**Background**

Shared workshops run small CNC routers that cut in three axes. Members want to engrave and mill round parts, so each router needs a rotary fourth axis with a 50 mm three-jaw self-centring chuck. The operator owns the machines and repairs them in its own workshop. About 1,000 units a year are needed.

**Goals**

- Grip round stock of 2 to 15 mm, and disc blanks of 40 mm.
- Reach 1 kN of grip at each jaw by hand.
- Turn parts up to 80 mm across clear of the table.
- Carry 1 kg of work close to the jaws.
- Hold against 50 N of cutting force at 35 mm radius, and take 100 N sideways at the jaws.
- Index in full steps of 0.5 degrees or finer, and turn at up to 150 rpm.
- Run true within 0.05 mm at the jaws.

**Constraints**

- Size at most 160 mm along the axis, 155 mm wide and 100 mm high at any jaw opening, without the lead. Mass at most 2 kg.
- The table has T-slots at 25 mm pitch, parallel to the axis of rotation, for M6 or M8 bolts. All bolts must be reached from above.
- The operator stocks one motor, which must be used: NEMA 17 stepper, 48 mm long, 1.8 degrees, 0.52 N m holding, 1.7 A a phase. It has four M3 holes on a 31 mm square, a 22 mm pilot, a 5 x 24 mm shaft and a six-way JST PH socket.
- The router supplies 24 V DC through a two-phase driver, on a four-pin GX16 socket 0.8 m from the unit.
- Wood dust, aluminium chips and some cutting oil reach the unit.
- Bearings and drive parts must be standard items. The motor and drive parts must be exchangeable with hand tools.

## Design

**What the cutter asks of the axis**

A force of 50 N at 35 mm is 1.75 N m at the chuck. The given motor holds 0.52 N m and steps 1.8 degrees, so it needs a reduction. Parts of 80 mm need an axis more than 40 mm above the table. I set it at 45 mm, which leaves 5 mm below them.

Below, x runs along the spindle from the headstock's rear face toward the chuck, and y runs toward the motor.

**Where the motor goes**

- In line behind the spindle: the jaws reach x = 99 and the bearing nut x = -15. With the 48 mm motor that makes 162 mm before any coupling, over the 160 limit.
- Above the spindle, 50 mm up: 45 + 50 + 21 = 116 mm, over the 100 limit.
- Beside the headstock, facing rearward: this fits. The drive runs behind a common plate and the motor uses the length beside the block.

| Reduction | Torque at chuck | Full step | Verdict |
|---|---|---|---|
| Direct | 0.52 N m | 1.8° | fails both |
| Belt 3:1 | 0.52 x 3 x 0.95 = 1.48 N m | 0.6° | fails both |
| Belt 4:1 | 0.52 x 4 x 0.95 = 1.98 N m | 0.45° | chosen |
| Worm | enough | fine | needs a closed, greased case and play adjustment |

The belt is HTD 3M, 10 mm wide, with 74 teeth on pulleys of 15 and 60. The centres are 50.06 mm apart. The small pulley's pitch radius is 7.16 mm, so a stall pulls 0.52 / 0.00716 = 73 N. Five teeth are in mesh.

**A spindle that fits between plate and chuck**

Two sealed 6002 bearings sit 40.2 mm apart. Seats cut from both ends of the block would depend on how well two set-ups agree. One 32 mm bore from the rear, ending at a 2.5 mm lip, carries both. The motor plate caps it, and a shim of 0.1 to 0.6 mm takes up the stack.

The jaw tips stand 54.1 mm ahead of the front bearing's middle. With 100 N there, the front bearing sees 100 x (54.1 + 40.2) / 40.2 = 235 N. The belt's 73 N, 27.3 mm behind the rear bearing's middle, can add 73 x 27.3 / 40.2 = 50 N. The spindle's weakest section ahead of the bearings, the 12.5 mm relief behind the nose's thread, sees 100 N x 39 mm / 192 mm³ = 20 MPa. Tightening the chuck to 20 N m stretches it with about 20 / (0.2 x 0.014) = 7.1 kN, or 58 MPa on 123 mm². Together that is 78 MPa; normalised C45 yields at 305 MPa or more.

A sleeve of 31.2 mm separates the outer rings, and a spacer of 31.1 mm the inner ones. When the M15 x 1 locknut clamps the inner rings, that 0.1 mm takes up the bearings' play and preloads them. I estimate 80 N, with a wide scatter.

The nut ends at x = -14.7 and the large pulley's rim starts at -15.0. That puts the belt's middle at -22.5, near the end of the motor's shaft.

**Gripping by hand in 50 mm**

A key and bevel pinions would need a toothed scroll inside the 50 mm body. Instead the scroll is a 56 mm knurled ring behind the head. One bar turns it and a second holds the body.

The spiral advances 4 mm a turn. Its lead angle is 2.4 degrees at most, so it holds itself. A hand gives about 170 N. On a 130 mm bar it acts 140 mm from the axis and makes 24 N m. With friction of 0.15 at the spiral's mean radius of 20 mm, each jaw's teeth get 24 / (3 x 0.020 x tan 10.3°) = 2.2 kN, and about 1.8 kN at the spiral's outer end. Tilting on 15 mm of guide, a jaw loses an estimated 40% of that, which leaves 1.8 x 0.6 = 1.1 kN at its tip. A 60 mm bar, with 12 N m, would leave half.

The hand pulls 112 mm outside the ring. That puts 170 N x 112 mm / 25.7 mm³ = 740 MPa on the bars' 6.4 mm tips; tips of 4.9 mm would see 1.6 GPa. Quenched and tempered 42CrMo4 of this size yields at about 900 MPa. The ring's rim is 8 mm wide to take the 6.5 mm holes.

The noses close on 1 to 17 mm. Turned end for end, the jaws' outer risers take a 40 mm blank with the inner ends 3.5 mm from the axis (3.5 + 16.5 = 20). For this, jaws 1 and 3 change places. Dots pair each jaw with its slot.

A loaded jaw leans back on its guides by an estimated 0.17 degrees. The noses are therefore ground last, in the assembled chuck and under load.

The chuck screws onto an M14 x 1 nose with a 15 mm register, at 20 N m. It should come loose at about 17 N m, below the 24 N m on the scroll, so the second bar must hold the body whenever the jaws are tightened. A 10 mm hexagon on the spindle's tail takes the reaction.

**Covering the belt**

An open belt would draw in fingers and chips. A cover encloses it and both pulleys, 1.5 mm clear of the large flanges and of the spindle's tail. The motor plate closes the cover's front. Beside the large pulley the plate is 69 mm high, since the 52 mm it has beside the motor would leave the 64 mm flanges open above and below. Three M4 screws hold the cover, which comes off to reach the belt or the tail's hexagon. Its sides slope with the belt and leave the lead its way below.

**Reaching the table bolts**

The motor's far side is at y = 71, so the base runs on to y = 88. Its open slots take bolt rows from 122.5 mm apart upward, which admits five T-slot pitches, 125 mm.

**Materials and processes at 1,000 a year**

This volume suits machining from plate and bar, without casting tools.

| Piece | Material | Process and what it asks |
|---|---|---|
| Base, motor plate | 6061-T6 | milled in two set-ups, anodised; all features open to one face or the other |
| Belt cover | PA6 | milled from plate in two set-ups |
| Spindle block | 6061-T6 | milled in three set-ups; bore in one; seat masked for anodising |
| Spindle | C45 | turned, hexagon and flats milled; ground between centres in one holding |
| Bearing sleeve | 6061-T6 | turned from tube |
| Inner spacer, nut spacer | 11SMnPb30 | turned; inner spacer's ends ground to suit its sleeve |
| Chuck body | 42CrMo4 | turned from heat-treated bar, slots milled in one set-up, ground |
| Scroll ring | 42CrMo4 | turned, knurl hobbed, spiral milled, hardened, ground |
| Jaws | 16MnCr5 | milled, case-hardened, ground |
| Tommy bars | 42CrMo4 | turned, hardened |

Bearings, shim, locknut, circlip, belt, both pulleys, motor, lead and screws are bought.

**The lead**

Four cores in a 5 mm oil-proof jacket leave the motor through an angled boot and drop to a clip on the base. They run back through the 14 mm gap under the motor to the GX16 plug. The lead crosses no moving joint.

**Assembly and repair**

1. Push the front bearing and the sleeve in from the rear.
2. Press the spindle in from the front with the inner ring backed. Add the inner spacer, rear bearing, shim, spacer and nut.
3. Fit the base from below. Pass the motor plate over the nut.
4. Hang the motor in its slots, which allow 5 mm inward to fit a belt and 2 mm outward to tension it. Slide the belt stage on, draw the motor out with 40 N and tighten the two outer screws.
5. Take the belt stage off, tighten the two inner screws, refit the stage and lock the set screws.
6. Screw on the assembled chuck, then the belt cover, and connect the lead.

The motor screws have hexagon heads, so a spanner reaches them behind the belt.

**Check against the brief**

| Target | Verdict |
|---|---|
| 160 x 155 x 100 mm | met: 150 x 138.5 x 88, with the belt cover on and the jaws as far out as the spiral holds all three |
| 2 kg | 1.9 kg estimated, without the tommy bars; to be weighed |
| Stock 2–15 mm, blanks 40 mm | met: 1–17 mm, and 40 mm with jaws reversed |
| 1 kN a jaw | to be tested: an estimated 1.1 kN at the jaws' tips with 24 N m on the scroll, where the loss in the guides is the least sure part; above 17 N m on the scroll, only the second bar keeps the chuck from unscrewing |
| 80 mm swing | met: 90 mm less running clearance |
| 1 kg; 100 N sideways | met: 285 N on the front bearing with the belt's pull, and about 30 N more from the work's weight, against a static rating of about 2.8 kN; 78 MPa in the spindle against 305 MPa at yield |
| 1.75 N m holding | met at standstill: 1.98 N m; while turning, the axis is rated at half that, 0.99 N m or 28 N at 35 mm. Open: the buyer must say whether the 50 N applies then too, which would take a reduction of 1.75 / (0.26 x 0.95) = 7.1:1 |
| 0.5° step | met: 0.45° |
| 150 rpm | to be tested: the motor runs at 600 rpm, where its torque is lower |
| 0.05 mm run-out | to be tested; reversed jaws don't grip on their ground noses, so if they miss it, their risers must be ground in the chuck too |
| Table slots, bolts from above | met |
| Stocked motor, 24 V, GX16 at 0.8 m | met: 1 m lead, of which about 0.85 m is free behind the unit |
| Dust, chips, oil | to be tested: bearings are sealed, the belt runs under a cover without a seal |
| Standard bearings and drive parts, hand tools | met; bearings themselves need a press |

**Weak spots and limits**

- The belt's set pull of 40 N acts 22.5 mm from the motor's face. Data sheets for this frame size commonly allow 28 N at 20 mm. The shaft's bending is 40 N x 25 mm / 12.3 mm³ = 81 MPa, and a stall at 73 N makes it 149 MPa. The shaft can take both, since annealed 303 steel yields at 190 MPa or more, but the motor's front bearing will wear sooner. This holds up release: the small pulley needs a second bearing at its outer end, unless the motor's maker allows these pulls at 22.5 mm.
- Clearance between belt teeth and grooves may give up to 0.3 degrees of lost motion, still to be measured. If that spoils the 0.45° steps, the pulleys need closer-fitting grooves.
- With its cover off, nothing guards the belt. The driver must be switched off first.
- There is no brake, encoder or home switch. The angle is lost when the current is cut, and the axis must be zeroed again before the next cut.
- The spindle is solid, so long bar cannot pass through it.

**Open points**

- Grip at the jaws' tips: holds up release until a test shows 1 kN there.
- Belt's pull on the motor's shaft: holds up release until the motor's maker allows it or the small pulley has its second bearing.
- Cutting force while turning: the buyer must say whether the 50 N applies then too.

design.py (build123d, millimetres) builds the pieces and their assembly, and ends with product, the parts list, where each made piece names the folder of its shop programs. Its other words: bodies: what moves as one, the first standing still; joins: how the copies of a body hold; joints: a tree, each at 0 in the pose drawn; holds_by: the pair that keeps a setting, or hand, or load; flexible: thin and springy; stops: copies that meet at the end of a range; couples: gears, screws, belts and cables; cables: drawn only; order: each copy with the way it comes from, and how far; show: about six seconds of the product at work; stands: false if it is held, hung or bolted down; mounted: what a wall, door or bench holds; comes_out: pulls right out; beside: lies by the product; in_place: wound, tied or threaded where it sits; carries: the load of its use; yearly: how many are made in a year; spec: the ratings, loads, sizes and flows of such a product; drives: what moves each axis; tools: tool points with their payload. Part 1 of 2:

FILE: design.py
"""Benchtop CNC rotary fourth axis: stepper, 4:1 toothed belt, 50 mm lever scroll chuck.

x runs along the spindle toward the chuck, from the block's rear face; y toward the motor; z up from the table.
Pieces that lie on an axis are built along their own z, and on_axis() lays them along x.
"""
import math

from build123d import *


# ---- Fasteners and holes
PITCH = {3: 0.5, 4: 0.7, 5: 0.8}  # ISO metric coarse
CLEARANCE = {3: 3.4, 4: 4.5, 5: 5.5}  # ISO 273 medium
HEX_KEY = 3  # fits the M4 cap screws and the M5 countersunk screws
POINT, JIG_POINT = 140, 118  # drill points: carbide in the machines, high-speed steel in a jig
EDGE = 0.4  # broken edges of the frame
LEAD_IN, DEBURR = 0.5, 0.3  # chamfers of seats, and of small holes and turned edges
DOWEL_D, DOWEL_L = 4, 12  # ISO 2338 m6
DOWEL_IN, DOWEL_HOLE_L, DOWEL_PRESS = 7, 7, 0.03  # in the block, whose holes are reamed this much under
DOWEL_FIT, DOWEL_SINK_D = 0.02, DOWEL_D + 2 * DEBURR  # its hole in a plate is reamed this much over

# ---- Frame
CENTRE_H = 45
BASE_L, BASE_T, BASE_OVERHANG = 67, 10, 30
BLOCK_L, BLOCK_W, BLOCK_TOP = 52, 41, 26  # the top lies this far above the axis
BLOCK_BOTTOM = CENTRE_H - BASE_T
BASE_NEAR, BASE_FAR = -BLOCK_W / 2 - BASE_OVERHANG, 88  # it runs on past the motor, so that a key reaches the far bolts from above
SLOT_W, SLOT_DEPTH, SLOT_X, SLOT_PITCH = 10, 13, 14.5, 42  # for M6 or M8 table bolts
BASE_SCREWS = [(x, y) for x in (10, 42) for y in (-13, 13)]  # M5
BASE_DOWELS = [(26, y) for y in (-13, 13)]
BASE_SCREW_L, BASE_THREAD_L, BASE_HEAD_D, BASE_HEAD_IN = 20, 11.5, 11.2, 0.2  # ISO 10642, sunk clear of the table
BASE_SINK_D = BASE_HEAD_D + 2 * BASE_HEAD_IN
PLATE_T, PLATE_END, PLATE_BORE = 5.5, 76, 28  # it caps the rear bearing's outer ring
PLATE_NEAR, PLATE_HIGH, PLATE_STEP, PLATE_STEP_R = -36.5, 34.5, 26, 5  # higher beside the large pulley, to close the belt cover; clear of the base and the lead
PLATE_SCREWS = [(u, v) for u in (-14, 14) for v in (-16, 16)]  # M4
PLATE_DOWELS = [(0, v) for v in (-21, 21)]
PLATE_SCREW_L, PLATE_THREAD_L = 14, 10
SLIDE_IN, SLIDE_OUT = 5, 2  # the motor slides in until the belt passes the small flange, and out to tension it
PILOT_SLOT_W = 22.2  # takes the NEMA 17 pilot

# ---- Bearings and spindle
BEARING_ID, BEARING_OD, BEARING_W = 15, 32, 9  # 6002-2RS; seat 32 H7
BEARING_INNER_OD, BEARING_OUTER_ID, BEARING_SEAL_D, BEARING_SEAL_IN = 20.4, 20.6, 27.4, 0.3
LIP_T, LIP_BORE = 2.5, 28  # the front bearing's shoulder, behind the collar
SEAT_L = BLOCK_L - LIP_T
SHIM_ID, SHIM_T = 22, 0.3  # DIN 988 22 x 32 behind the rear bearing, picked from 0.1 to 0.6 so that the motor plate nips the outer rings
SLEEVE_L, SLEEVE_OD, SLEEVE_ID = SEAT_L - 2 * BEARING_W - SHIM_T, 31.9, 28
PRELOAD_STEP = 0.1  # the inner spacer is ground this much shorter than its sleeve, within 0.01: the pair's play, and about 80 N of preload
INNER_SPACER_L = SLEEVE_L - PRELOAD_STEP
COLLAR_D, COLLAR_GAP, COLLAR_L = 30, 0.5, 4
COLLAR_X = BLOCK_L + COLLAR_GAP
CHUCK_X = COLLAR_X + COLLAR_L
SHOULDER_D = 20  # bears on the inner ring alone
JOURNAL_D, JOURNAL_OVER = 15.005, 2  # 15 k5, each seat a little longer than its ring
WAIST_D, RAMP_L = 14.6, 1  # between the journals, and the ramps that lead onto them
REGISTER_D, REGISTER_L, REGISTER_DEPTH, REGISTER_FIT = 15, 3.5, 4, 0.015  # on the nose and in the chuck
NOSE_D, NOSE_L = 14, 13.5  # M14 x 1 lathe-chuck nose, up to the jaws' teeth
FINE_PITCH, RELIEF_W, RELIEF_DEPTH = 1, 1.5, 0.75  # thread reliefs
SPACER_L, SPACER_ID = 6.5, 15.1
NUT_D, NUT_OD, NUT_T, NUT_FACE_D, NUT_CAP_T, NUT_SLOT = 15, 24, 8.6, 21, 3, (4, 1.5)  # self-locking GUK M15 x 1
NUT_RELIEF_X = -3.5
PULLEY_BORE, SEAT_FIT, FLAT_DEPTH, FLAT_L = 12, 0.015, 0.5, 16
TAIL_HEX, TAIL_HEX_L = 10, 7  # a socket or spanner holds the spindle here while the locknut or the chuck is turned
CENTRE_D = 3  # centre holes

# ---- Belt stage: HTD 3M belt and stock pulleys
BELT_PITCH, BELT_W, BELT_TEETH = 3, 10, 74
LARGE_TEETH, SMALL_TEETH = 60, 15
RATIO, BELT_EFFICIENCY = LARGE_TEETH / SMALL_TEETH, 0.95
BELT_BACK, BELT_LAND = 0.8, 0.38  # outside and inside the pitch line
BELT_TOOTH_R, BELT_TOOTH_H, BELT_ROOT_R = 0.87, 1.17, 0.25
GROOVE_R, GROOVE_DEPTH, GROOVE_FLARE, GROOVE_LIP_R = 0.9, 1.28, 6, 0.25  # HTD 3M groove
BELT_X, FACE_W = -22.5, 11
LARGE_R, SMALL_R = (n * BELT_PITCH / math.tau for n in (LARGE_TEETH, SMALL_TEETH))  # pitch radii
FLANGE_T, FLANGE_FLARE, FLANGE_EDGE_R = 1.2, 10, 0.5
RIM_H, RIM_OVER, RIM_WALL, DISH_DEPTH = 0.8, 0.75, 1, 1.2  # the rim that is rolled over a flange, and slopes into the dish
LARGE_FLANGE_D, LARGE_FLAT_D, LARGE_SPIGOT_D = 64, 58, 51.5
SMALL_FLANGE_D, SMALL_FLAT_D, SMALL_SPIGOT_D = 18, 14, 8.5
RIM_Z = FACE_W / 2 + FLANGE_T + RIM_H
DISH_Z = RIM_Z - DISH_DEPTH
LARGE_HUB_D, LARGE_HUB_END, LARGE_SET_Z, LARGE_SET = 28, -16.5, -11, (5, 8)  # from the belt's middle
SMALL_HUB_D, SMALL_HUB_END, SMALL_SET_Z, SMALL_SET = 18, 13.5, 9.5, (3, 6)
SET_ANGLES = (0, 90)  # two set screws in each hub
SEAT_X, TAIL_X = BELT_X + DISH_Z, BELT_X + LARGE_HUB_END - TAIL_HEX_L


def belt_centres():
    """The distance between the axes at which the belt is taut."""
    c = BELT_PITCH * BELT_TEETH / 4
    for _ in range(20):
        a = math.asin((LARGE_R - SMALL_R) / c)
        c = (BELT_PITCH * BELT_TEETH - LARGE_R * (math.pi + 2 * a) - SMALL_R * (math.pi - 2 * a)) / (2 * math.cos(a))
    return c


MOTOR_Y = belt_centres()
SLIDE, SLIDE_Y = SLIDE_IN + SLIDE_OUT, round(MOTOR_Y) + (SLIDE_OUT - SLIDE_IN) / 2  # the motor's slots: travel and middle
BELT_SLOPE = math.asin((LARGE_R - SMALL_R) / MOTOR_Y)
BELT_RUN = MOTOR_Y * math.cos(BELT_SLOPE)
LARGE_TURN = 90 - math.degrees(BELT_SLOPE - BELT_PITCH / 2 / LARGE_R)  # a groove lies under each of the belt's teeth
SMALL_TURN = 90 - math.degrees(BELT_SLOPE + (BELT_PITCH / 2 - BELT_RUN) % BELT_PITCH / SMALL_R)

# ---- Belt cover
COVER_GAP, COVER_WALL, COVER_FOOT, COVER_BRIM = 1.5, 3, 5, 1  # the gap is kept to the large flanges and the spindle's tail
COVER_IN = LARGE_FLANGE_D / 2 + COVER_GAP - LARGE_R  # its inside lies this far outside the belt's pitch line
COVER_R = LARGE_R + COVER_IN + COVER_WALL + COVER_BRIM  # the foot's sides, from the spindle's axis
COVER_L = COVER_GAP + COVER_WALL - TAIL_X - PLATE_T
COVER_SCREWS, COVER_SCREW_L = [(-30, -30), (-30, 30), (70.5, 0)], 10  # M4

# ---- Motor: NEMA 17
MOTOR_S, MOTOR_L, MOTOR_FRONT, MOTOR_REAR = 42, 48, 7, 9.5
MOTOR_CAP_CORNER, MOTOR_CAP_BLEND, MOTOR_STACK_CORNER, MOTOR_SHEET = 4.5, 2, 7, 1
MOTOR_SQUARE, MOTOR_PILOT_D, MOTOR_PILOT_H = 31, 22, 2
MOTOR_HOLES = [(u * MOTOR_SQUARE / 2, v * MOTOR_SQUARE / 2) for u in (-1, 1) for v in (-1, 1)]
MOTOR_SHAFT_D, MOTOR_SHAFT_L, MOTOR_FLAT_L = 5, 24, 15  # NEMA 17 D shaft
MOTOR_EYE_D, MOTOR_EYE_L, MOTOR_HEAD_D, MOTOR_HEAD_DEPTH = 8.5, 1.5, 6.6, 2.8
MOTOR_BOSS_W, MOTOR_BOSS_H = 16, 4
MOTOR_BEARING_D, MOTOR_BEARING_W = 16, 5  # 625
MOTOR_ROTOR_D, MOTOR_YOKE_D, MOTOR_POLE_W, MOTOR_GAP, MOTOR_COIL_OVER = 22, 35, 3.5, 0.15, 2.5
MOTOR_TIE_L, MOTOR_SCREW_L = 40, 10
MOTOR_TORQUE, MOTOR_RPM = 0.52, 600
MOTOR_STACK_L = MOTOR_L - MOTOR_FRONT - MOTOR_REAR
WASHER = {3: (3.2, 7, 0.5), 4: (4.3, 9, 0.8)}  # ISO 7089

# ---- Motor lead
PH_W, PH_T, PH_L, PH_IN, PH_PITCH, PH_WALL = 13.8, 4.5, 7, 5, 2, 0.6  # JST PH, six ways
PH_GRIP, PH_KEY = 0.04, (1, 5.8)  # the plug is this much thicker than its socket; its key
PH_X, PH_Y = MOTOR_L - MOTOR_REAR + PH_WALL + PH_T / 2, MOTOR_Y + MOTOR_S / 2 + MOTOR_BOSS_H - PH_IN  # against the stack
WIRE_D, JACKET_D = 1.3, 5  # four cores of AWG 24 in an oil-proof jacket, which the clip and the host plug's bush grip
BOOT_W, BOOT_H, BOOT_WALL, BOOT_EDGE_R = 7, 16, 1, 2  # it shuts the plug's cavities against chips, and turns the lead down
BOOT_FOOT = PH_IN + 0.3  # it stands clear of the motor, so that the plug goes right home
BOOT_AXIS, BOOT_NOSE_D, BOOT_NOSE_L = 11.6, 6.6, 6  # the lead's way out, from the socket's floor
CLIP_W, CLIP_T, CLIP_REACH, CLIP_END, CLIP_HOLE = 10, 1.2, 10.5, 15.5, 4.4
CLIP_GAP, CLIP_THREAD, CLIP_SCREW_L = 0.2, 4, 10
CLIP_SCREW = (55, 57)  # in the base's top, just ahead of the motor
LEAD_BEND = 17  # the lead runs back under the motor, clear of the table bolts, the jaws and the belt
GX_L, GX_RING_D, GX_BODY_D, GX_SLEEVE_D, GX_CABLE_D, GX_PIN_CIRCLE, GX_BACK = 39, 19, 17, 12.9, 7, 7.6, 14.2  # GX16-4
GX_PINS = (315, 225, 135, 45)  # pins 1 to 4, from y toward z: on the solder side they count clockwise from the key, which lies toward +y
GX_AT = (-90, 50, GX_RING_D / 2)  # the lead is a metre long, and is drawn short

# ---- Chuck, from the body's rear face
CHUCK_TURN, SLOT_ANGLES = -61, (0, 120, 240)  # from y toward z
JAW_ANGLES = [CHUCK_TURN + angle for angle in SLOT_ANGLES]  # jaws 1, 2, 3
CHUCK_D, CHUCK_L, CHUCK_EDGE = 50, 27.5, 0.5
HUB_D, HUB_FIT = 28, 0.04
RECESS_D, RECESS_DEPTH = 20, 10.5  # in the face, around the jaws' noses
CIRCLIP_T, CIRCLIP_GROOVE_D, CIRCLIP_GROOVE_W = 1.5, 26.6, 1.6  # DIN 471 28 x 1.5
SCROLL_Z, SCROLL_PLAY = 5, 0.05
RING_D, RING_W, RING_STEP_D, RING_T, SPIRAL_H = 56, 8, 52, 8.5, 2.5
HEAD_Z = SCROLL_Z + RING_T + SPIRAL_H + SCROLL_PLAY
KNURL_MODULE, KNURL_FLANK, KNURL_ROOT_W = 0.4, 25, 0.2  # a straight knurl, cut to a hob's full depth
KNURL_TEETH, KNURL_DEPTH = round(RING_D / KNURL_MODULE) - 2, 2.25 * KNURL_MODULE
BAR_HOLE_D, BAR_HOLE_L, BAR_SINK_D, RING_SINK_D = 6.5, 8, 7.3, 9.5  # the ring's countersinks run out across the knurl
RING_HOLE_ANGLES, BODY_HOLE_ANGLES, BODY_HOLE_Z = range(30, 360, 60), range(60, 360, 120), 21.8
BAR_D, BAR_L, BAR_TIP_D, BAR_TIP_L, BAR_X, BAR_YS = 7, 130, 6.4, 9, -50, (95, 103)  # two tommy bars lie beside the unit
LEAD, RIDGE_W, SPIRAL_ARC = 4, 1.8, 30
SPIRAL_BASE = LEAD / math.tau  # the spiral unwinds from a circle of this radius
SPIRAL_R0, SPIRAL_FROM, SPIRAL_TO = 21.8, -570, 240  # the ridge's middle at angle 0, and its ends
JAW_W, JAW_L, JAW_FIT, JAW_LAND, JAW_BEVEL_L = 9, 28, 0.04, 1.7, 3
SOLE_PLAY = 0.15  # over the spiral
JAW_Z = HEAD_Z + SOLE_PLAY  # the jaws' soles
JAW_STEPS = [(JAW_L, 16), (20, 21.2), (11.5, 26.4)]  # each step's reach from the nose, and height above the sole
GUIDE_Z, GUIDE_H, WEB_W = 2.3, 7, 4.5
GUIDE_R, WEB_PLAY = 0.5, 1.2  # the grooves' corners are rounded for the quench, and the ribs stand clear of them
RISER_CORNER, SAW_DEPTH, SAW_PITCH, SAW_ANGLE = 1.2, 1.2, 2.6, 60
NOSE_GROOVES, NOSE_GROOVE_DEPTH, NOSE_GROOVE_ANGLE = (12, 16, 20, 24), 1.8, 60
JAW_LEAN = 0.17  # a loaded jaw leans back so far on its ribs; its nose is ground like that, in its own chuck, and so bears all along
NOSE_TAPER = JAW_STEPS[-1][1] * math.tan(math.radians(JAW_LEAN))  # the free jaw's tip stands this much proud of its foot
MARK_R, MARK_DEPTH, MARK_PITCH = 1, 0.4, 3  # one to three dots pair each jaw with its slot; reversed, jaws 1 and 3 change places
MARK_X, MARK_YS = 21, (7.5, -7.5, 7.5)  # the outermost dot, along and beside slots 1, 2, 3
TOOTH_T, TOOTH_W, TOOTH_H, TOOTH_R, TOOTH_COUNT, TOOTH_PLAY = 2, 7.5, 2.3, 13, 5, 0.3
TOOTH_SKEW = -math.degrees(math.asin(SPIRAL_BASE / (TOOTH_R - TOOTH_T / 2)))  # to suit the lead: at any opening each bears near its middle
SLOT_FLOOR_Z = JAW_Z - TOOTH_H - TOOTH_PLAY
JAW_OPEN, JAW_MOST, JAW_OUT = 2.3, 8.5, 15  # the noses from the axis: as drawn, on the largest work, and where the spiral lets go of jaw 3
JAW_SHUT = JAW_LAND / 2 / math.tan(math.radians(60))

UP = (Align.CENTER, Align.CENTER, Align.MIN)


def on_axis(x, turn=0, y=0):
    """Lays a piece's z along the product's x at centre height, turned from y toward z."""
    return Location(Plane(origin=(x, y, CENTRE_H), x_dir=(0, 1, 0), z_dir=(1, 0, 0))) * Rot(0, 0, turn)


def radial(angle, r, z):
    """A place on a round piece whose z points outward."""
    return Rot(0, 0, angle) * Location((r, 0, z), (0, 90, 0))


def polar(r, angle):
    return r * math.cos(math.radians(angle)), r * math.sin(math.radians(angle))


def rotated(point, angle):
    (x, y), (cos, sin) = point, polar(1, angle)
    return x * cos - y * sin, x * sin + y * cos


def turned(profile):
    """A solid of revolution about z from (radius, z) corners."""
    with BuildPart() as solid:
        with BuildSketch(Plane.XZ):
            Polygon(*profile, align=None)
        revolve(axis=Axis.Z)
    return solid.part


def point_length(d, point=POINT):
    return d / 2 / math.tan(math.radians(point / 2))


def drilled(d, depth, sink, point=POINT):
    """A blind hole down from z = 0, with its chamfer and the drill's point."""
    return turned([(0, 0), (sink / 2, 0), (d / 2, (d - sink) / 2), (d / 2, -depth), (0, -depth - point_length(d, point))])


def tap_drill_depth(d, thread):
    return thread + 3 * PITCH[d]


def tapped(d, thread):
    """A blind tapped hole down from z = 0."""
    core, depth = d - PITCH[d], tap_drill_depth(d, thread)
    return turned([(0, 0), (d / 2 + DEBURR, 0), (d / 2, -DEBURR), (d / 2, -thread),
                   (core / 2, -thread), (core / 2, -depth), (0, -depth - point_length(core))])


# ---------------------------------------------------------------- frame
def make_base_plate():
    with BuildPart() as base:
        with BuildSketch():
            with Locations((0, BASE_NEAR)):
                Rectangle(BASE_L, BASE_FAR - BASE_NEAR, align=(Align.MIN, Align.MIN))
            with Locations(*[(x, y) for x in (SLOT_X, SLOT_X + SLOT_PITCH) for y in (BASE_NEAR, BASE_FAR)]):
                SlotOverall(2 * SLOT_DEPTH, SLOT_W, rotation=90, mode=Mode.SUBTRACT)
        extrude(amount=BASE_T)
        chamfer(base.faces().filter_by(Plane.XY).edges(), EDGE)
        with Locations(*[Location((x, y, 0), (180, 0, 0)) for x, y in BASE_SCREWS]):
            CounterSinkHole(CLEARANCE[5] / 2, BASE_SINK_D / 2, counter_sink_angle=90)
        with Locations(*[(x, y, BASE_T) for x, y in BASE_DOWELS]):
            CounterSinkHole((DOWEL_D + DOWEL_FIT) / 2, DOWEL_SINK_D / 2, counter_sink_angle=90)
        with Locations((*CLIP_SCREW, BASE_T)):
            CounterSinkHole(CLIP_THREAD / 2, CLIP_THREAD / 2 + DEBURR, counter_sink_angle=90)  # tapped through for the cable clip
    return base.part


def under_block(x, y):
    """A place on the block's underside, from the base's x and y."""
    return Location((y, -BLOCK_BOTTOM, x), (90, 0, 0))


def make_spindle_block():
    dowel_hole = drilled(DOWEL_D - DOWEL_PRESS, DOWEL_HOLE_L, DOWEL_SINK_D)
    with BuildPart() as block:
        with Locations((0, BLOCK_TOP, 0)):
            Box(BLOCK_W, BLOCK_TOP + BLOCK_BOTTOM, BLOCK_L, align=(Align.CENTER, Align.MAX, Align.MIN))
        chamfer(block.edges(), EDGE)
        with Locations(Rot(180, 0, 0)):
            CounterSinkHole(BEARING_OD / 2, BEARING_OD / 2 + LEAD_IN, SEAT_L, 90)  # both bearings' seat
        Hole(LIP_BORE / 2)
        with Locations(*[Location((u, v, 0), (180, 0, 0)) for u, v in PLATE_SCREWS]):
            add(tapped(4, PLATE_THREAD_L), mode=Mode.SUBTRACT)
        with Locations(*[under_block(x, y) for x, y in BASE_SCREWS]):
            add(tapped(5, BASE_THREAD_L), mode=Mode.SUBTRACT)
        with Locations(*[Location((u, v, 0), (180, 0, 0)) for u, v in PLATE_DOWELS], *[under_block(x, y) for x, y in BASE_DOWELS]):
            add(dowel_hole, mode=Mode.SUBTRACT)
    return block.part


def make_motor_plate():
    half = [(PLATE_NEAR, PLATE_HIGH), (PLATE_STEP, PLATE_HIGH), (PLATE_STEP, BLOCK_TOP), (PLATE_END, BLOCK_TOP)]
    with BuildPart() as plate:
        with BuildSketch() as outline:
            Polygon(*[(x, -y) for x, y in half], *half[::-1], align=None)
            fillet(outline.vertices().group_by(Axis.X)[1].sort_by(Axis.Y)[1:3], PLATE_STEP_R)
        extrude(amount=-PLATE_T)
        chamfer(plate.faces().filter_by(Plane.XY).edges(), EDGE)
        Hole(PLATE_BORE / 2)
        with Locations(*PLATE_SCREWS):
            Hole(CLEARANCE[4] / 2)
        with Locations(*[Location((u, v, -PLATE_T), (180, 0, 0)) for u, v in COVER_SCREWS]):
            CounterSinkHole(4 / 2, 4 / 2 + DEBURR, counter_sink_angle=90)  # tapped through for the belt cover
        with Locations(*PLATE_DOWELS):
            CounterSinkHole((DOWEL_D + DOWEL_FIT) / 2, DOWEL_SINK_D / 2, counter_sink_angle=90)
        with BuildSketch():
            with Locations((SLIDE_Y, 0)):
                SlotCenterToCenter(SLIDE, PILOT_SLOT_W)
        extrude(amount=-PLATE_T, mode=Mode.SUBTRACT)
        chamfer(plate.edges(Select.LAST).group_by(Axis.Z)[-1], LEAD_IN)
        with BuildSketch():
            with Locations(*[(SLIDE_Y + u, v) for u, v in MOTOR_HOLES]):
                SlotCenterToCenter(SLIDE, CLEARANCE[3])
        extrude(amount=-PLATE_T, mode=Mode.SUBTRACT)
    return plate.part


# ---------------------------------------------------------------- spindle
def spindle_front():
    """The spindle's outline from the nose's tip back to the collar, as (radius, z)."""
    tip, register, root = CHUCK_X + NOSE_L, CHUCK_X + REGISTER_L, NOSE_D / 2 - RELIEF_DEPTH
    seat = (REGISTER_D - REGISTER_FIT) / 2
    return [(root, tip), (NOSE_D / 2, tip - RELIEF_DEPTH), (NOSE_D / 2, register + RELIEF_W), (root, register + RELIEF_W), (root, register),
            (seat - DEBURR, register), (seat, register - DEBURR), (seat, CHUCK_X), (COLLAR_D / 2 - DEBURR, CHUCK_X), (COLLAR_D / 2, CHUCK_X - DEBURR)]


def spindle_rear():
    """The spindle's outline from the tail forward to the collar, as (radius, z)."""
    seat, root, journal, waist = (PULLEY_BORE - SEAT_FIT) / 2, NUT_D / 2 - RELIEF_DEPTH, JOURNAL_D / 2, WAIST_D / 2
    rear_end, front_start = BEARING_W + JOURNAL_OVER, SEAT_L - BEARING_W - JOURNAL_OVER
    return [(seat - LEAD_IN, TAIL_X), (seat, TAIL_X + LEAD_IN), (seat, SEAT_X), (root, SEAT_X), (NUT_D / 2, SEAT_X + RELIEF_DEPTH),
            (NUT_D / 2, NUT_RELIEF_X - RELIEF_W), (root, NUT_RELIEF_X - RELIEF_W), (root, NUT_RELIEF_X),
            (journal - DEBURR, NUT_RELIEF_X), (journal, NUT_RELIEF_X + RAMP_L), (journal, rear_end),
            (waist, rear_end + RAMP_L), (waist, front_start - RAMP_L), (journal, front_start), (journal, SEAT_L),
            (SHOULDER_D / 2, SEAT_L), (SHOULDER_D / 2, COLLAR_X), (COLLAR_D / 2 - DEBURR, COLLAR_X), (COLLAR_D / 2, COLLAR_X + DEBURR)]


def make_spindle():
    tip, centre = CHUCK_X + NOSE_L, CENTRE_D / 2 / math.tan(math.radians(30))
    with BuildPart() as spindle:
        with BuildSketch(Plane.XZ):
            Polygon((0, TAIL_X + centre), (CENTRE_D / 2, TAIL_X), *spindle_rear(),
                    *spindle_front()[::-1], (CENTRE_D / 2, tip), (0, tip - centre), align=None)
        revolve(axis=Axis.Z)
        with BuildSketch(Plane.XY.offset(TAIL_X)):
            Circle(PULLEY_BORE)
            RegularPolygon(TAIL_HEX / 2, 6, major_radius=False, rotation=30, mode=Mode.SUBTRACT)
        extrude(amount=TAIL_HEX_L, mode=Mode.SUBTRACT)
        with Locations(*[radial(a, PULLEY_BORE / 2 - FLAT_DEPTH, TAIL_X + FLAT_L / 2) for a in SET_ANGLES]):
            Box(FLAT_L, PULLEY_BORE, 2, align=UP, mode=Mode.SUBTRACT)  # flats for the set screws
    return spindle.part


def ring(inside, outside, length):
    with BuildPart() as tube:
        Cylinder(outside / 2, length, align=UP)
        Hole(inside / 2)
        chamfer(tube.edges().filter_by(GeomType.CIRCLE), DEBURR)
    return tube.part


def make_bearing_sleeve():
    return ring(SLEEVE_ID, SLEEVE_OD, SLEEVE_L)


def make_shim():
    with BuildPart() as shim:
        Cylinder(SLEEVE_OD / 2, SHIM_T, align=UP)
        Hole(SHIM_ID / 2)
    return shim.part


def make_inner_spacer():
    return ring(SPACER_ID, SHOULDER_D, INNER_SPACER_L)


def make_spacer():
    return ring(SPACER_ID, SHOULDER_D, SPACER_L)


def make_bearing_inner():
    with BuildPart() as inner:
        Cylinder(BEARING_INNER_OD / 2, BEARING_W, align=UP)
        Hole(BEARING_ID / 2)
        chamfer(inner.edges().filter_by(GeomType.CIRCLE).group_by(SortBy.RADIUS)[0], DEBURR)
    return inner.part


def make_bearing_outer():
    with BuildPart() as outer:
        Cylinder(BEARING_OD / 2, BEARING_W, align=UP)
        chamfer(outer.edges().filter_by(GeomType.CIRCLE), DEBURR)
        Hole(BEARING_OUTER_ID / 2)
        with Locations((0, 0, 0), (0, 0, BEARING_W)):
            Cylinder(BEARING_SEAL_D / 2, 2 * BEARING_SEAL_IN, mode=Mode.SUBTRACT)  # the seals lie below the faces
    return outer.part


def make_locknut():
    with BuildPart() as nut:
        add(turned([(NUT_D / 2, 0), (NUT_FACE_D / 2 - 1, 0), (NUT_FACE_D / 2 - DEBURR, 1), (NUT_FACE_D / 2 - DEBURR, NUT_CAP_T),  # the nylon ring's cap
                    (NUT_OD / 2, NUT_CAP_T), (NUT_OD / 2, NUT_T - 0.8), (NUT_FACE_D / 2, NUT_T), (NUT_D / 2, NUT_T)]))
        with PolarLocations(NUT_OD / 2, 4):
            Box(2 * NUT_SLOT[1], NUT_SLOT[0], NUT_T, align=UP, mode=Mode.SUBTRACT)
    return nut.part


# ---------------------------------------------------------------- belt stage
def tip_radius(teeth):
    return teeth * BELT_PITCH / math.tau - BELT_LAND


def toothed_face(teeth):
    """Round-bottomed grooves with flared flanks, whose lips are blended into the lands."""
    tip, pitch = tip_radius(teeth), 360 / teeth
    centre, (nx, ny) = tip - GROOVE_DEPTH + GROOVE_R, polar(1, 90 + GROOVE_FLARE)
    lip = GROOVE_FLARE + math.degrees(math.asin((GROOVE_R + GROOVE_LIP_R + centre * nx) / (tip - GROOVE_LIP_R)))
    lip_x, lip_y = polar(tip - GROOVE_LIP_R, lip)
    upper = [(centre + GROOVE_R * nx, GROOVE_R * ny), (lip_x - GROOVE_LIP_R * nx, lip_y - GROOVE_LIP_R * ny), polar(tip, lip)]
    lower = [(x, -y) for x, y in upper]
    with BuildLine() as groove:
        ThreePointArc(lower[0], (tip - GROOVE_DEPTH, 0), upper[0])
        for (foot, top, land), hand in ((upper, -1), (lower, 1)):
            Line(foot, top)
            RadiusArc(top, land, hand * GROOVE_LIP_R)
        CenterArc((0, 0), tip, lip, pitch - 2 * lip)
    with BuildSketch() as face:
        make_face([edge.rotate(Axis.Z, k * pitch) for k in range(teeth) for edge in groove.edges()])
    return face.sketch


def flange_seat(spigot, side):
    """The dished spigot beside the teeth, with its rim rolled over the flange."""
    r, foot = spigot / 2, RIM_Z - RIM_H
    rim = [(r, foot), (r + RIM_OVER, foot), (r + RIM_OVER, foot + RIM_H / 2), (r, RIM_Z), (r - RIM_WALL / 2, RIM_Z), (r - 1.5 * RIM_WALL, DISH_Z)]
    return turned([(x, side * z) for x, z in [(0, FACE_W / 2), (r, FACE_W / 2), *rim, (0, DISH_Z)]])


def make_large_pulley():
    with BuildPart() as pulley:
        extrude(toothed_face(LARGE_TEETH), amount=FACE_W / 2, both=True)
        add([flange_seat(LARGE_SPIGOT_D, side) for side in (-1, 1)])
        with Locations((0, 0, LARGE_HUB_END)):
            Cylinder(LARGE_HUB_D / 2, -LARGE_HUB_END, align=UP)
        Hole(PULLEY_BORE / 2)
        chamfer(pulley.edges().group_by(Axis.Z)[0], LEAD_IN)
        with Locations((0, 0, DISH_Z)):
            CounterSinkHole(PULLEY_BORE / 2, PULLEY_BORE / 2 + DEBURR, 1, 90)
        with Locations(*[radial(a, 0, LARGE_SET_Z) for a in SET_ANGLES]):
            Cylinder(LARGE_SET[0] / 2, LARGE_HUB_D, align=UP, mode=Mode.SUBTRACT)
    return pulley.part


def make_small_pulley():
    with BuildPart() as pulley:
        extrude(toothed_face(SMALL_TEETH), amount=FACE_W / 2, both=True)
        add(flange_seat(SMALL_SPIGOT_D, -1))
        with Locations((0, 0, FACE_W / 2)):
            Cylinder(SMALL_HUB_D / 2, SMALL_HUB_END - FACE_W / 2, align=UP)  # the hub is the second flange
        Hole(MOTOR_SHAFT_D / 2)
        chamfer(pulley.edges().group_by(Axis.Z)[-1], LEAD_IN)
        with Locations(*[radial(a, 0, SMALL_SET_Z) for a in SET_ANGLES]):
            Cylinder(SMALL_SET[0] / 2, SMALL_HUB_D, align=UP, mode=Mode.SUBTRACT)
    return pulley.part


def flange(inside, flat, outside):
    """Flat from its bore outward, then flared away from the belt, with a rounded edge."""
    slope = math.tan(math.radians(FLANGE_FLARE))
    knee = flat / 2 - FLANGE_T * math.tan(math.radians(FLANGE_FLARE / 2))
    with BuildPart() as disc:
        with BuildSketch(Plane.XZ) as section:
            Polygon((inside / 2, 0), (flat / 2, 0), (outside / 2, (outside - flat) / 2 * slope),
                    (outside / 2, FLANGE_T + (outside / 2 - knee) * slope), (knee, FLANGE_T), (inside / 2, FLANGE_T), align=None)
            fillet(section.vertices().group_by(Axis.X)[-1], FLANGE_EDGE_R)
        revolve(axis=Axis.Z)
    return disc.part


def make_large_flange():
    return flange(LARGE_SPIGOT_D, LARGE_FLAT_D, LARGE_FLANGE_D)


def make_small_flange():
    return flange(SMALL_SPIGOT_D, SMALL_FLAT_D, SMALL_FLANGE_D)


def on_belt(s, h):
    """The point s along the belt, clockwise from the top of the large pulley, and h outside its pitch line."""
    a, wrap = BELT_SLOPE, SMALL_R * (math.pi - 2 * BELT_SLOPE)
    if s < BELT_RUN:
        return (LARGE_R + h) * math.sin(a) + s * math.cos(a), (LARGE_R + h) * math.cos(a) - s * math.sin(a)
    s -= BELT_RUN
    if s < wrap:
        t = math.pi / 2 - a - s / SMALL_R
        return MOTOR_Y + (SMALL_R + h) * math.cos(t), (SMALL_R + h) * math.sin(t)
    s -= wrap
    if s < BELT_RUN:
        return MOTOR_Y + (SMALL_R + h) * math.sin(a) - s * math.cos(a), -(SMALL_R + h) * math.cos(a) - s * math.sin(a)
    t = a - math.pi / 2 - (s - BELT_RUN) / LARGE_R
    return (LARGE_R + h) * math.cos(t), (LARGE_R + h) * math.sin(t)


def belt_loop(h):
    """All that lies inside the line h outside the belt's pitch line."""
    (x1, y1), (x2, y2) = on_belt(0, h), on_belt(BELT_RUN, h)
    with BuildSketch() as loop:
        with BuildLine():
            Line((x2, y2), (x1, y1))
            ThreePointArc((x1, y1), (-LARGE_R - h, 0), (x1, -y1))
            Line((x1, -y1), (x2, -y2))
            ThreePointArc((x2, -y2), (MOTOR_Y + SMALL_R + h, 0), (x2, y2))
        make_face()
    return loop.sketch


def on_land(s):
    """A place on the belt's inner face, whose x points to its back."""
    (x, y), (u, v) = on_belt(s, -BELT_LAND), on_belt(s, 0)
    return Location((x, y), math.degrees(math.atan2(v - y, u - x)))


def belt_tooth():
    """It points to -x; its flanks are blended into the land at x = 0."""
    with BuildSketch() as tooth:
        with BuildLine():
            dx, y = polar(BELT_TOOTH_R, 90 + GROOVE_FLARE)
            x = BELT_TOOTH_R - BELT_TOOTH_H + dx
            root = y - x * math.tan(math.radians(GROOVE_FLARE))
            half = [(x, y), (0, root), (0, root + 1.5 * BELT_ROOT_R), (BELT_LAND, root + 1.5 * BELT_ROOT_R)]
            Polyline(*[(u, -v) for u, v in half], *half[::-1])
            ThreePointArc((x, y), (-BELT_TOOTH_H, 0), (x, -y))
        make_face()
        fillet(tooth.vertices().filter_by(lambda v: abs(v.X) < 1e-6).sort_by(Axis.Y)[1:3], BELT_ROOT_R)
    return tooth.sketch


def make_belt():
    back, land, tooth = belt_loop(BELT_BACK), belt_loop(-BELT_LAND), belt_tooth()
    with BuildPart() as belt:
        with BuildSketch():
            add(back)
            add(land, mode=Mode.SUBTRACT)
            with Locations(*[on_land((k + 0.5) * BELT_PITCH) for k in range(BELT_TEETH)]):
                add(tooth)
        extrude(amount=BELT_W / 2, both=True)
    return belt.part


def make_belt_cover():
    """Open toward +z; its foot lies on the motor plate at z = 0."""
    cos, sin = polar(1, math.degrees(BELT_SLOPE))
    half = [(-COVER_R, COVER_R), (COVER_R * (1 - cos) / sin, COVER_R), (PLATE_END, (COVER_R - PLATE_END * sin) / cos)]
    with BuildPart() as cover:
        with BuildSketch():
            Polygon(*[(x, -y) for x, y in half], *half[::-1], align=None)
        extrude(amount=-COVER_FOOT)
        with BuildSketch():
            add(belt_loop(COVER_IN + COVER_WALL))
        extrude(amount=-COVER_L)
        chamfer(cover.edges().group_by(Axis.Z)[0], LEAD_IN)
        with BuildSketch():
            add(belt_loop(COVER_IN))
        extrude(amount=COVER_WALL - COVER_L, mode=Mode.SUBTRACT)
        with Locations(*COVER_SCREWS):
            Hole(CLEARANCE[4] / 2)
    return cover.part


# ---------------------------------------------------------------- chuck
def jaw_slot():
    """A jaw's slot in the body, as a section across it: wide at the face and at the floor, with a rib on each side."""
    with BuildSketch() as slot:
        with Locations((0, SLOT_FLOOR_Z)):
            Rectangle(JAW_W, CHUCK_L, align=(Align.CENTER, Align.MIN))
        with Locations(*[(side * (WEB_W + WEB_PLAY + JAW_W) / 2, JAW_Z + GUIDE_Z + GUIDE_H / 2) for side in (-1, 1)]):
            Rectangle(JAW_W, GUIDE_H - JAW_FIT, mode=Mode.SUBTRACT)
    return slot.sketch


def slot_marks():
    """The dots on the chuck's face: as many beside each slot as its jaw's number."""
    return [rotated((MARK_X - k * MARK_PITCH, y), angle) for number, (angle, y) in enumerate(zip(SLOT_ANGLES, MARK_YS), 1) for k in range(number)]


def make_chuck_body():
    """Jaw 1 lies on +x."""
    hub, head, register = (HUB_D - HUB_FIT) / 2, CHUCK_D / 2, REGISTER_D / 2
    groove, floor = SCROLL_Z - CIRCLIP_GROOVE_W, CHUCK_L - RECESS_DEPTH
    with BuildPart() as body:
        with BuildSketch(Plane.XZ):
            Polygon((register + LEAD_IN, 0), (hub - LEAD_IN, 0), (hub, LEAD_IN),
                    (hub, groove), (CIRCLIP_GROOVE_D / 2, groove), (CIRCLIP_GROOVE_D / 2, SCROLL_Z), (hub, SCROLL_Z),
                    (hub, HEAD_Z), (head - DEBURR, HEAD_Z), (head, HEAD_Z + DEBURR), (head, CHUCK_L - CHUCK_EDGE), (head - CHUCK_EDGE, CHUCK_L),
                    (RECESS_D / 2 + DEBURR, CHUCK_L), (RECESS_D / 2, CHUCK_L - DEBURR), (RECESS_D / 2, floor),
                    (NOSE_D / 2, floor), (NOSE_D / 2, REGISTER_DEPTH),  # M14 x 1 behind its register
                    (register, REGISTER_DEPTH), (register, LEAD_IN), align=None)
        revolve(axis=Axis.Z)
        for angle in SLOT_ANGLES:
            across = Plane.YZ.rotated((0, 0, angle))
            extrude(across * jaw_slot(), amount=CHUCK_D, dir=across.z_dir, mode=Mode.SUBTRACT)
        with Locations(*[radial(angle, head, BODY_HOLE_Z) for angle in BODY_HOLE_ANGLES]):
            add(drilled(BAR_HOLE_D, BAR_HOLE_L, BAR_SINK_D, JIG_POINT), mode=Mode.SUBTRACT)
        with Locations(*[(x, y, CHUCK_L + MARK_R - MARK_DEPTH) for x, y in slot_marks()]):
            Sphere(MARK_R, rotation=(90, -90, 0), mode=Mode.SUBTRACT)
    return body.part


def spiral(angle, offset=0):
    """The point of the scroll's ridge at that angle, offset outward from its middle."""
    return rotated((SPIRAL_R0 + LEAD * angle / 360 + offset, SPIRAL_BASE), angle)


def make_scroll_ring():
    rim, step = RING_D / 2, RING_STEP_D / 2
    root, mouth = KNURL_ROOT_W / 2, KNURL_ROOT_W / 2 + (KNURL_DEPTH + 0.1) * math.tan(math.radians(KNURL_FLANK))
    with BuildPart() as scroll:
        with BuildSketch(Plane.XZ):
            Polygon((HUB_D / 2 + DEBURR, 0), (rim - LEAD_IN, 0), (rim, LEAD_IN), (rim, RING_W - LEAD_IN), (rim - LEAD_IN, RING_W),
                    (step, RING_W), (step, RING_T), (HUB_D / 2, RING_T), (HUB_D / 2, DEBURR), align=None)
        revolve(axis=Axis.Z)
        with BuildSketch():  # straight knurl
            with PolarLocations(rim, KNURL_TEETH, start_angle=180 / KNURL_TEETH):
                Polygon((-KNURL_DEPTH, root), (-KNURL_DEPTH, -root), (0.1, -mouth), (0.1, mouth), align=None)
        extrude(amount=RING_W, mode=Mode.SUBTRACT)
        with BuildSketch(Plane.XY.offset(RING_T)):
            with BuildLine():
                for offset in (-RIDGE_W / 2, RIDGE_W / 2):
                    for a in range(SPIRAL_FROM, SPIRAL_TO, SPIRAL_ARC):
                        ThreePointArc(spiral(a, offset), spiral(a + SPIRAL_ARC / 2, offset), spiral(a + SPIRAL_ARC, offset))
                CenterArc(spiral(SPIRAL_FROM), RIDGE_W / 2, SPIRAL_FROM, -180)
                CenterArc(spiral(SPIRAL_TO), RIDGE_W / 2, SPIRAL_TO, 180)
            make_face()
        extrude(amount=SPIRAL_H, dir=(0, 0, 1))
        with Locations(*[radial(angle, rim, RING_W / 2) for angle in RING_HOLE_ANGLES]):
            add(drilled(BAR_HOLE_D, BAR_HOLE_L, RING_SINK_D, JIG_POINT), mode=Mode.SUBTRACT)
    return scroll.part


def jaw_teeth(number):
    """The teeth's middles, from the nose: each jaw's lie a third of the lead further out than the one's before."""
    last = SPIRAL_R0 + LEAD * JAW_ANGLES[number - 1] / 360 + LEAD / 2 - JAW_OPEN
    return [last - LEAD * k for k in range(TOOTH_COUNT)][::-1]


def jaw_marks(number):
    """The dots in a jaw's guide groove, from the nose."""
    return [JAW_L / 2 + (k - (number - 1) / 2) * MARK_PITCH for k in range(number)]


def jaw_outline(stock=0):
    """A jaw seen from its steps, anticlockwise: both ends are bevelled to a land. Stock lies on flanks and lands."""
    side = (JAW_W - JAW_FIT) / 2 + stock
    slope = ((JAW_W - JAW_FIT) - JAW_LAND) / 2 / JAW_BEVEL_L
    land, knee = JAW_LAND / 2 - stock * slope, JAW_BEVEL_L + stock / slope
    half = [(-stock, land), (knee, side), (JAW_L - knee, side), (JAW_L + stock, land)]
    return [(x, -y) for x, y in half] + half[::-1]


def make_jaw(number):
    """The nose lies at x = 0, the sole on z = 0."""
    top, side = JAW_STEPS[-1][1], (JAW_W - JAW_FIT) / 2
    saw_h = SAW_DEPTH * math.tan(math.radians(SAW_ANGLE))
    mouth = NOSE_GROOVE_DEPTH * math.tan(math.radians(NOSE_GROOVE_ANGLE / 2))
    with BuildPart() as jaw:
        with BuildSketch():
            Polygon(*jaw_outline(), align=None)
        extrude(amount=top)
        for (_, tread), (reach, _) in zip(JAW_STEPS, JAW_STEPS[1:]):
            with BuildSketch(Plane.XY.offset(tread)):  # a step, with the corners of its riser taken off
                Polygon((reach, side - RISER_CORNER), (reach, RISER_CORNER - side), (reach - 2 * RISER_CORNER, -side - RISER_CORNER),
                        (JAW_L + 1, -JAW_W), (JAW_L + 1, JAW_W), (reach - 2 * RISER_CORNER, side + RISER_CORNER), align=None)
            extrude(amount=top, mode=Mode.SUBTRACT)
            with BuildSketch(Plane.XZ):  # saw teeth in the riser
                with Locations((reach, tread), (reach, tread + SAW_PITCH)):
                    Polygon((-SAW_DEPTH, 0), (0, 0), (0, saw_h), align=None)
            extrude(amount=JAW_W, both=True, mode=Mode.SUBTRACT)
        with BuildSketch(Plane.XZ):  # the nose's ground land
            Polygon((-1, 0), (NOSE_TAPER, 0), (0, top), (-1, top), align=None)
        extrude(amount=JAW_W, both=True, mode=Mode.SUBTRACT)
        with BuildSketch(Plane.XZ):  # V grooves in the nose
            with Locations(*[(0, z) for z in NOSE_GROOVES]):
                Polygon((0, -mouth), (NOSE_GROOVE_DEPTH, 0), (0, mouth), align=None)
        extrude(amount=JAW_W, both=True, mode=Mode.SUBTRACT)
        with BuildSketch(Plane.YZ):  # guide grooves
            with Locations(*[(s * (WEB_W + JAW_W) / 2, GUIDE_Z + GUIDE_H / 2) for s in (-1, 1)]):
                RectangleRounded(JAW_W, GUIDE_H, GUIDE_R)
        extrude(amount=JAW_L, mode=Mode.SUBTRACT)
        with Locations(*[(x, WEB_W / 2 + MARK_R - MARK_DEPTH, GUIDE_Z + GUIDE_H / 2) for x in jaw_marks(number)]):
            Sphere(MARK_R, rotation=(0, 0, 90), mode=Mode.SUBTRACT)
        with BuildSketch():  # both flanks are rounder than the spiral's innermost turn
            with Locations((TOOTH_T / 2 - TOOTH_R, 0)):
                Circle(TOOTH_R)
            with Locations((TOOTH_R - TOOTH_T / 2, 0)):
                Circle(TOOTH_R, mode=Mode.INTERSECT)
            Rectangle(TOOTH_T + 1, TOOTH_W, mode=Mode.INTERSECT)
        first = extrude(amount=-TOOTH_H, mode=Mode.PRIVATE)
        with Locations(*[Location((x, 0), TOOTH_SKEW) for x in jaw_teeth(number)]):
            add(first)
    return jaw.part


def make_jaw_1():
    return make_jaw(1)


def make_jaw_2():
    return make_jaw(2)


def make_jaw_3():
    return make_jaw(3)


def make_circlip():
    inner, width, lug, gap, lug_w = CIRCLIP_GROOVE_D / 2, 3.2, 4.7, 4.2, 4
    across = (gap + lug_w) / 2
    with BuildPart() as clip:
        with BuildSketch():
            with Locations((0, 0.2 * width)):
                Circle(inner + 0.8 * width)
            with Locations((-across, -0.6 * inner), (across, -0.6 * inner)):
                Rectangle(lug_w, inner + lug, align=(Align.CENTER, Align.MAX))
            Circle(inner + lug, mode=Mode.INTERSECT)
            Circle(inner, mode=Mode.SUBTRACT)
            Rectangle(gap, inner + 2 * lug, align=(Align.CENTER, Align.MAX), mode=Mode.SUBTRACT)
            with Locations(*[(s * across, -math.sqrt((inner + lug - 2) ** 2 - across**2)) for s in (-1, 1)]):
                Circle(1, mode=Mode.SUBTRACT)
        extrude(amount=CIRCLIP_T)
    return clip.part


def make_tommy_bar():
    tip, r = BAR_TIP_D / 2, BAR_D / 2
    return turned([(0, 0), (r - LEAD_IN, 0), (r, LEAD_IN), (r, BAR_L - BAR_TIP_L - RAMP_L),
                   (tip, BAR_L - BAR_TIP_L), (tip, BAR_L - LEAD_IN), (tip - LEAD_IN, BAR_L), (0, BAR_L)])


# ---------------------------------------------------------------- motor: flange on z = 0, shaft along +z, socket at +x
def motor_square(corner, blend=0):
    with BuildSketch() as square:
        Rectangle(MOTOR_S, MOTOR_S)
        chamfer(square.vertices(), corner)
        if blend:
            fillet(square.vertices(), blend)
    return square.sketch


def make_motor_front_cap():
    with BuildPart() as cap:
        extrude(motor_square(MOTOR_CAP_CORNER, MOTOR_CAP_BLEND), amount=-MOTOR_FRONT)
        chamfer(cap.edges().group_by(Axis.Z)[-1], EDGE)
        Cylinder(MOTOR_PILOT_D / 2, MOTOR_PILOT_H, align=UP)
        Hole(MOTOR_EYE_D / 2)
        with Locations(Location((0, 0, -MOTOR_FRONT), (180, 0, 0))):
            CounterBoreHole(MOTOR_BEARING_D / 2, MOTOR_YOKE_D / 2, MOTOR_COIL_OVER + 0.5, MOTOR_FRONT)
        with Locations(*MOTOR_HOLES):
            Hole(1.5)
    return cap.part


def make_motor_rear_cap():
    with BuildPart() as cap:
        with BuildSketch(Plane.XY.offset(-MOTOR_L)):
            add(motor_square(MOTOR_CAP_CORNER, MOTOR_CAP_BLEND))
            with Locations((MOTOR_S / 2, 0)):
                Rectangle(2 * MOTOR_BOSS_H, MOTOR_BOSS_W)
        extrude(amount=MOTOR_REAR)
        chamfer(cap.edges().group_by(Axis.Z)[0], EDGE)
        Hole(MOTOR_EYE_D / 2)
        with Locations((0, 0, MOTOR_REAR - MOTOR_L)):
            CounterBoreHole(MOTOR_BEARING_D / 2, MOTOR_YOKE_D / 2, MOTOR_COIL_OVER + 0.5, MOTOR_REAR - MOTOR_EYE_L)
        with Locations(*[Location((u, v, -MOTOR_L), (180, 0, 0)) for u, v in MOTOR_HOLES]):
            CounterBoreHole(1.6, MOTOR_HEAD_D / 2, MOTOR_HEAD_DEPTH)
        with Locations((PH_Y - MOTOR_Y - PH_WALL, 0, -PH_X)):
            Box(PH_L, PH_W + 2 * PH_WALL, PH_T + 2 * PH_WALL, align=(Align.MIN, Align.CENTER, Align.CENTER), mode=Mode.SUBTRACT)
    return cap.part


def make_motor_stator():
    bore = MOTOR_ROTOR_D / 2 + MOTOR_GAP
    corner = (MOTOR_S - MOTOR_STACK_CORNER) / math.sqrt(2)
    with BuildPart() as stator:
        with BuildSketch(Plane.XY.offset(-MOTOR_FRONT)):
            add(motor_square(MOTOR_STACK_CORNER))
            Circle(MOTOR_YOKE_D / 2, mode=Mode.SUBTRACT)
            with PolarLocations((bore + MOTOR_YOKE_D / 2) / 2, 8):  # poles and their shoes
                Rectangle(MOTOR_YOKE_D / 2 - bore + 1, MOTOR_POLE_W)
            with PolarLocations(bore, 8):
                Rectangle(2.4, 2 * MOTOR_POLE_W)
            Circle(bore, mode=Mode.SUBTRACT)
            with Locations(*MOTOR_HOLES):
                Circle(1.6, mode=Mode.SUBTRACT)
        extrude(amount=-MOTOR_STACK_L)
        seams = [-MOTOR_FRONT - k * MOTOR_SHEET for k in range(1, int(MOTOR_STACK_L / MOTOR_SHEET))]
        with Locations(*[radial(angle, corner, z) for angle in range(45, 360, 90) for z in seams]):
            Box(0.25, 2 * MOTOR_STACK_CORNER, 0.3, mode=Mode.SUBTRACT)  # the laminations show at the corners
    return stator.part


def make_motor_windings():
    with BuildPart() as coils:
        with Locations((0, 0, -MOTOR_FRONT - MOTOR_STACK_L / 2)):
            with PolarLocations(MOTOR_ROTOR_D / 2 + 3.5, 8):
                Box(4, MOTOR_POLE_W + 2 * MOTOR_COIL_OVER, MOTOR_STACK_L + 2 * MOTOR_COIL_OVER)
                Box(5, MOTOR_POLE_W, MOTOR_STACK_L, mode=Mode.SUBTRACT)
    return coils.part


def make_motor_rotor():
    tail, middle = MOTOR_EYE_L - MOTOR_L, -MOTOR_FRONT - MOTOR_STACK_L / 2
    with BuildPart() as rotor:
        with Locations((0, 0, tail)):
            Cylinder(MOTOR_SHAFT_D / 2 - 0.005, MOTOR_SHAFT_L - tail, align=UP)
        chamfer(rotor.edges().filter_by(GeomType.CIRCLE), DEBURR)
        with Locations((0, 0, middle)):
            Cylinder(MOTOR_ROTOR_D / 2 - 1.5, 2)  # the magnet
            with Locations((0, 0, MOTOR_STACK_L / 4), (0, 0, -MOTOR_STACK_L / 4)):
                Cylinder(MOTOR_ROTOR_D / 2, MOTOR_STACK_L / 2 - 1.5)  # two halves of 50 teeth each
        with Locations((MOTOR_SHAFT_D / 2 - FLAT_DEPTH, 0, MOTOR_SHAFT_L - MOTOR_FLAT_L)):
            Box(2, MOTOR_SHAFT_D, MOTOR_FLAT_L, align=(Align.MIN, Align.CENTER, Align.MIN), mode=Mode.SUBTRACT)
    return rotor.part


def make_motor_bearing():
    return ring(MOTOR_SHAFT_D + 0.03, MOTOR_BEARING_D, MOTOR_BEARING_W)


def make_motor_tie_screw():
    with BuildPart() as screw:
        Cylinder(2.8, 2.4, align=UP)
        fillet(screw.edges().group_by(Axis.Z)[-1], 1.2)
        with Locations((0, 0, 2.4)):
            Box(3.2, 0.8, 3, mode=Mode.SUBTRACT)
            Box(0.8, 3.2, 3, mode=Mode.SUBTRACT)
        with Locations((0, 0, -MOTOR_TIE_L)):
            Cylinder(1.5, MOTOR_TIE_L, align=UP)
    return screw.part


def make_motor_socket():
    """JST PH header, open toward +z; its floor lies on z = 0."""
    with BuildPart() as socket:
        with Locations((0, 0, -PH_WALL)):
            Box(PH_T + 2 * PH_WALL, PH_W + 2 * PH_WALL, PH_IN + PH_WALL, align=UP)
        Box(PH_T, PH_W, PH_IN, align=UP, mode=Mode.SUBTRACT)
        with Locations((PH_T / 2, 0, 0)):
            Box(2 * PH_WALL, 3 * PH_PITCH, PH_IN, align=UP, mode=Mode.SUBTRACT)  # keyway
        with GridLocations(0, PH_PITCH, 1, 6):
            Box(0.5, 0.5, 3.4, align=UP)
    return socket.part


# ---------------------------------------------------------------- lead
def make_motor_plug():
    with BuildPart() as plug:
        Box(PH_T + PH_GRIP, PH_W + PH_GRIP, PH_L, align=UP)
        with Locations((PH_T / 2, 0, 0)):
            Box(*PH_KEY, PH_L, align=UP)
        with GridLocations(0, PH_PITCH, 1, 6):
            Box(0.5, 0.5, 3.6, align=UP, mode=Mode.SUBTRACT)
            with Locations((0, 0, PH_L)):
                Box(1.5, 1.4, 3, mode=Mode.SUBTRACT)
    return plug.part

def make_motor_plug_boot():
    """Moulded over the plug's rear end; the lead leaves along -y."""
    out = BOOT_AXIS + BOOT_W / 2
    with BuildPart() as boot:
        with Locations((0, 0, BOOT_FOOT)):
            Box(BOOT_W, BOOT_H, out - BOOT_FOOT, align=UP)
        fillet(boot.edges().filter_by(Axis.X).group_by(Axis.Z)[-1].sort_by(Axis.Y)[-1], out - PH_L)
        sides = boot.faces().filter_by(Plane.YZ).edges()
        fillet(sides - sides.group_by(Axis.Z)[0] - sides.group_by(Axis.Y)[0], BOOT_EDGE_R)
        with BuildSketch(Plane.XZ.offset(BOOT_H / 2)):
            with Locations((0, BOOT_AXIS)):
                Circle(BOOT_NOSE_D / 2)
        extrude(amount=BOOT_NOSE_L)
        with BuildSketch(Plane.YZ) as room:  # for the cores
            with Locations((0, PH_L)):
                Rectangle(BOOT_H - 2 * BOOT_WALL, out - PH_L - BOOT_WALL, align=(Align.CENTER, Align.MIN))
            fillet(room.vertices().group_by(Axis.Y)[-1].sort_by(Axis.X)[-1], out - PH_L - 1.5 * BOOT_WALL)
        extrude(amount=1.25 * WIRE_D, both=True, mode=Mode.SUBTRACT)
        with Locations(Location((0, 2 * BOOT_WALL - BOOT_H / 2, BOOT_AXIS), (90, 0, 0))):
            Cylinder(JACKET_D / 2, BOOT_NOSE_L + 2 * BOOT_WALL, align=UP, mode=Mode.SUBTRACT)
        Box(PH_T + PH_GRIP, PH_W + PH_GRIP, PH_L, align=UP, mode=Mode.SUBTRACT)
        with Locations((PH_T / 2, 0, 0)):
            Box(*PH_KEY, PH_L, align=UP, mode=Mode.SUBTRACT)
    return boot.part


def make_cable_clip():
    r, b = (JACKET_D + CLIP_T) / 2, 1 + CLIP_T / 2
    loop, upper = r + CLIP_T / 2, 1.5 * CLIP_T + CLIP_GAP
    fall = math.degrees(math.asin((loop - upper - b) / (r + b)))
    knee = polar(r + b, fall)[0]
    with BuildPart() as clip:
        with BuildLine(Plane.XZ) as path:
            Line((CLIP_END, CLIP_T / 2), (0, CLIP_T / 2))
            CenterArc((0, loop), r, -90, -270 - fall)
            CenterArc((knee, upper + b), b, 180 - fall, 90 + fall)
            Line((knee, upper), (CLIP_END, upper))
        with BuildSketch(Plane(origin=(CLIP_END, 0, CLIP_T / 2), x_dir=(0, 1, 0), z_dir=(-1, 0, 0))):
            Rectangle(CLIP_W, CLIP_T)
        sweep(path=path.line)
        with Locations((CLIP_REACH, 0)):
            Hole(CLIP_HOLE / 2)
        fillet(clip.edges().filter_by(Axis.Z).group_by(Axis.X)[-1], 0.4 * CLIP_W)
    return clip.part


def make_host_plug_body():
    sleeve, cable = GX_SLEEVE_D / 2, GX_CABLE_D / 2
    with BuildPart() as body:
        add(turned([(sleeve - 0.7, 0), (sleeve, 0), (sleeve, 10.7), (sleeve + 0.7, 10.7), (sleeve + 0.7, 12), (sleeve, 12),
                    (sleeve, GX_BACK), (GX_BODY_D / 2, GX_BACK), (GX_BODY_D / 2, GX_L - 11), (cable + 2, GX_L - 8), (cable + 2, GX_L),
                    (cable, GX_L), (cable, GX_L - 9), (sleeve - 0.7, GX_L - 12)]))
        with Locations((0, sleeve - 0.2, 0)):
            Box(1.8, 0.9, 10.5, align=UP)  # key
        with Locations(*[(side * (GX_BODY_D / 2 - 2), 0, GX_L - 3.5) for side in (-1, 1)]):
            Box(4, 5, 5)  # the cable clamp's ears and screws
            Cylinder(1.5, 7.4, rotation=(90, 0, 0))
    return body.part


def make_host_plug_ring():
    with BuildPart() as nut:
        with BuildSketch(Plane.XY.offset(3.5)):
            Circle(GX_RING_D / 2)
            with PolarLocations(GX_RING_D / 2, 30, start_angle=6):
                Rectangle(0.7, 0.8, mode=Mode.SUBTRACT)
        extrude(amount=GX_BACK - 3.6)
        Cylinder(8, 12.1, align=UP, mode=Mode.SUBTRACT)  # M16 x 1
        Hole(GX_SLEEVE_D / 2 + 0.1)
    return nut.part


def make_host_plug_insert():
    with BuildPart() as insert:
        with BuildSketch(Plane.XY.offset(0.4)):
            Circle(GX_SLEEVE_D / 2 - 0.7)
            with PolarLocations(GX_PIN_CIRCLE / 2, 4, start_angle=45):
                Circle(1.1, mode=Mode.SUBTRACT)
        extrude(amount=12.5)
    return insert.part


def make_host_plug_contacts():
    with BuildPart() as contacts:
        with Locations((0, 0, 0.6)):
            with PolarLocations(GX_PIN_CIRCLE / 2, 4, start_angle=45):
                Cylinder(1.1, GX_BACK + 1, align=UP)
                Cylinder(0.78, 10.5, align=UP, mode=Mode.SUBTRACT)
    return contacts.part


def make_host_plug_bush():
    return ring(JACKET_D, GX_CABLE_D, 14)


# ---------------------------------------------------------------- standard fasteners
def shank(d, top, length):
    tip = 0.12 * d
    return [(0, -length), (d / 2 - tip, -length), (d / 2, tip - length), (d / 2, top)]


def socket_screw(profile, key, top, depth):
    with BuildPart() as screw:
        add(turned(profile))
        with BuildSketch(Plane.XY.offset(top)):
            RegularPolygon(key / 2, 6, major_radius=False)
        extrude(amount=-depth, mode=Mode.SUBTRACT)
    return screw.part


def make_cap_screw(length):
    """ISO 4762 M4."""
    return socket_screw(shank(4, 0, length) + [(3.5, 0), (3.5, 3.6), (3.15, 4), (0, 4)], HEX_KEY, 4, 2.2)
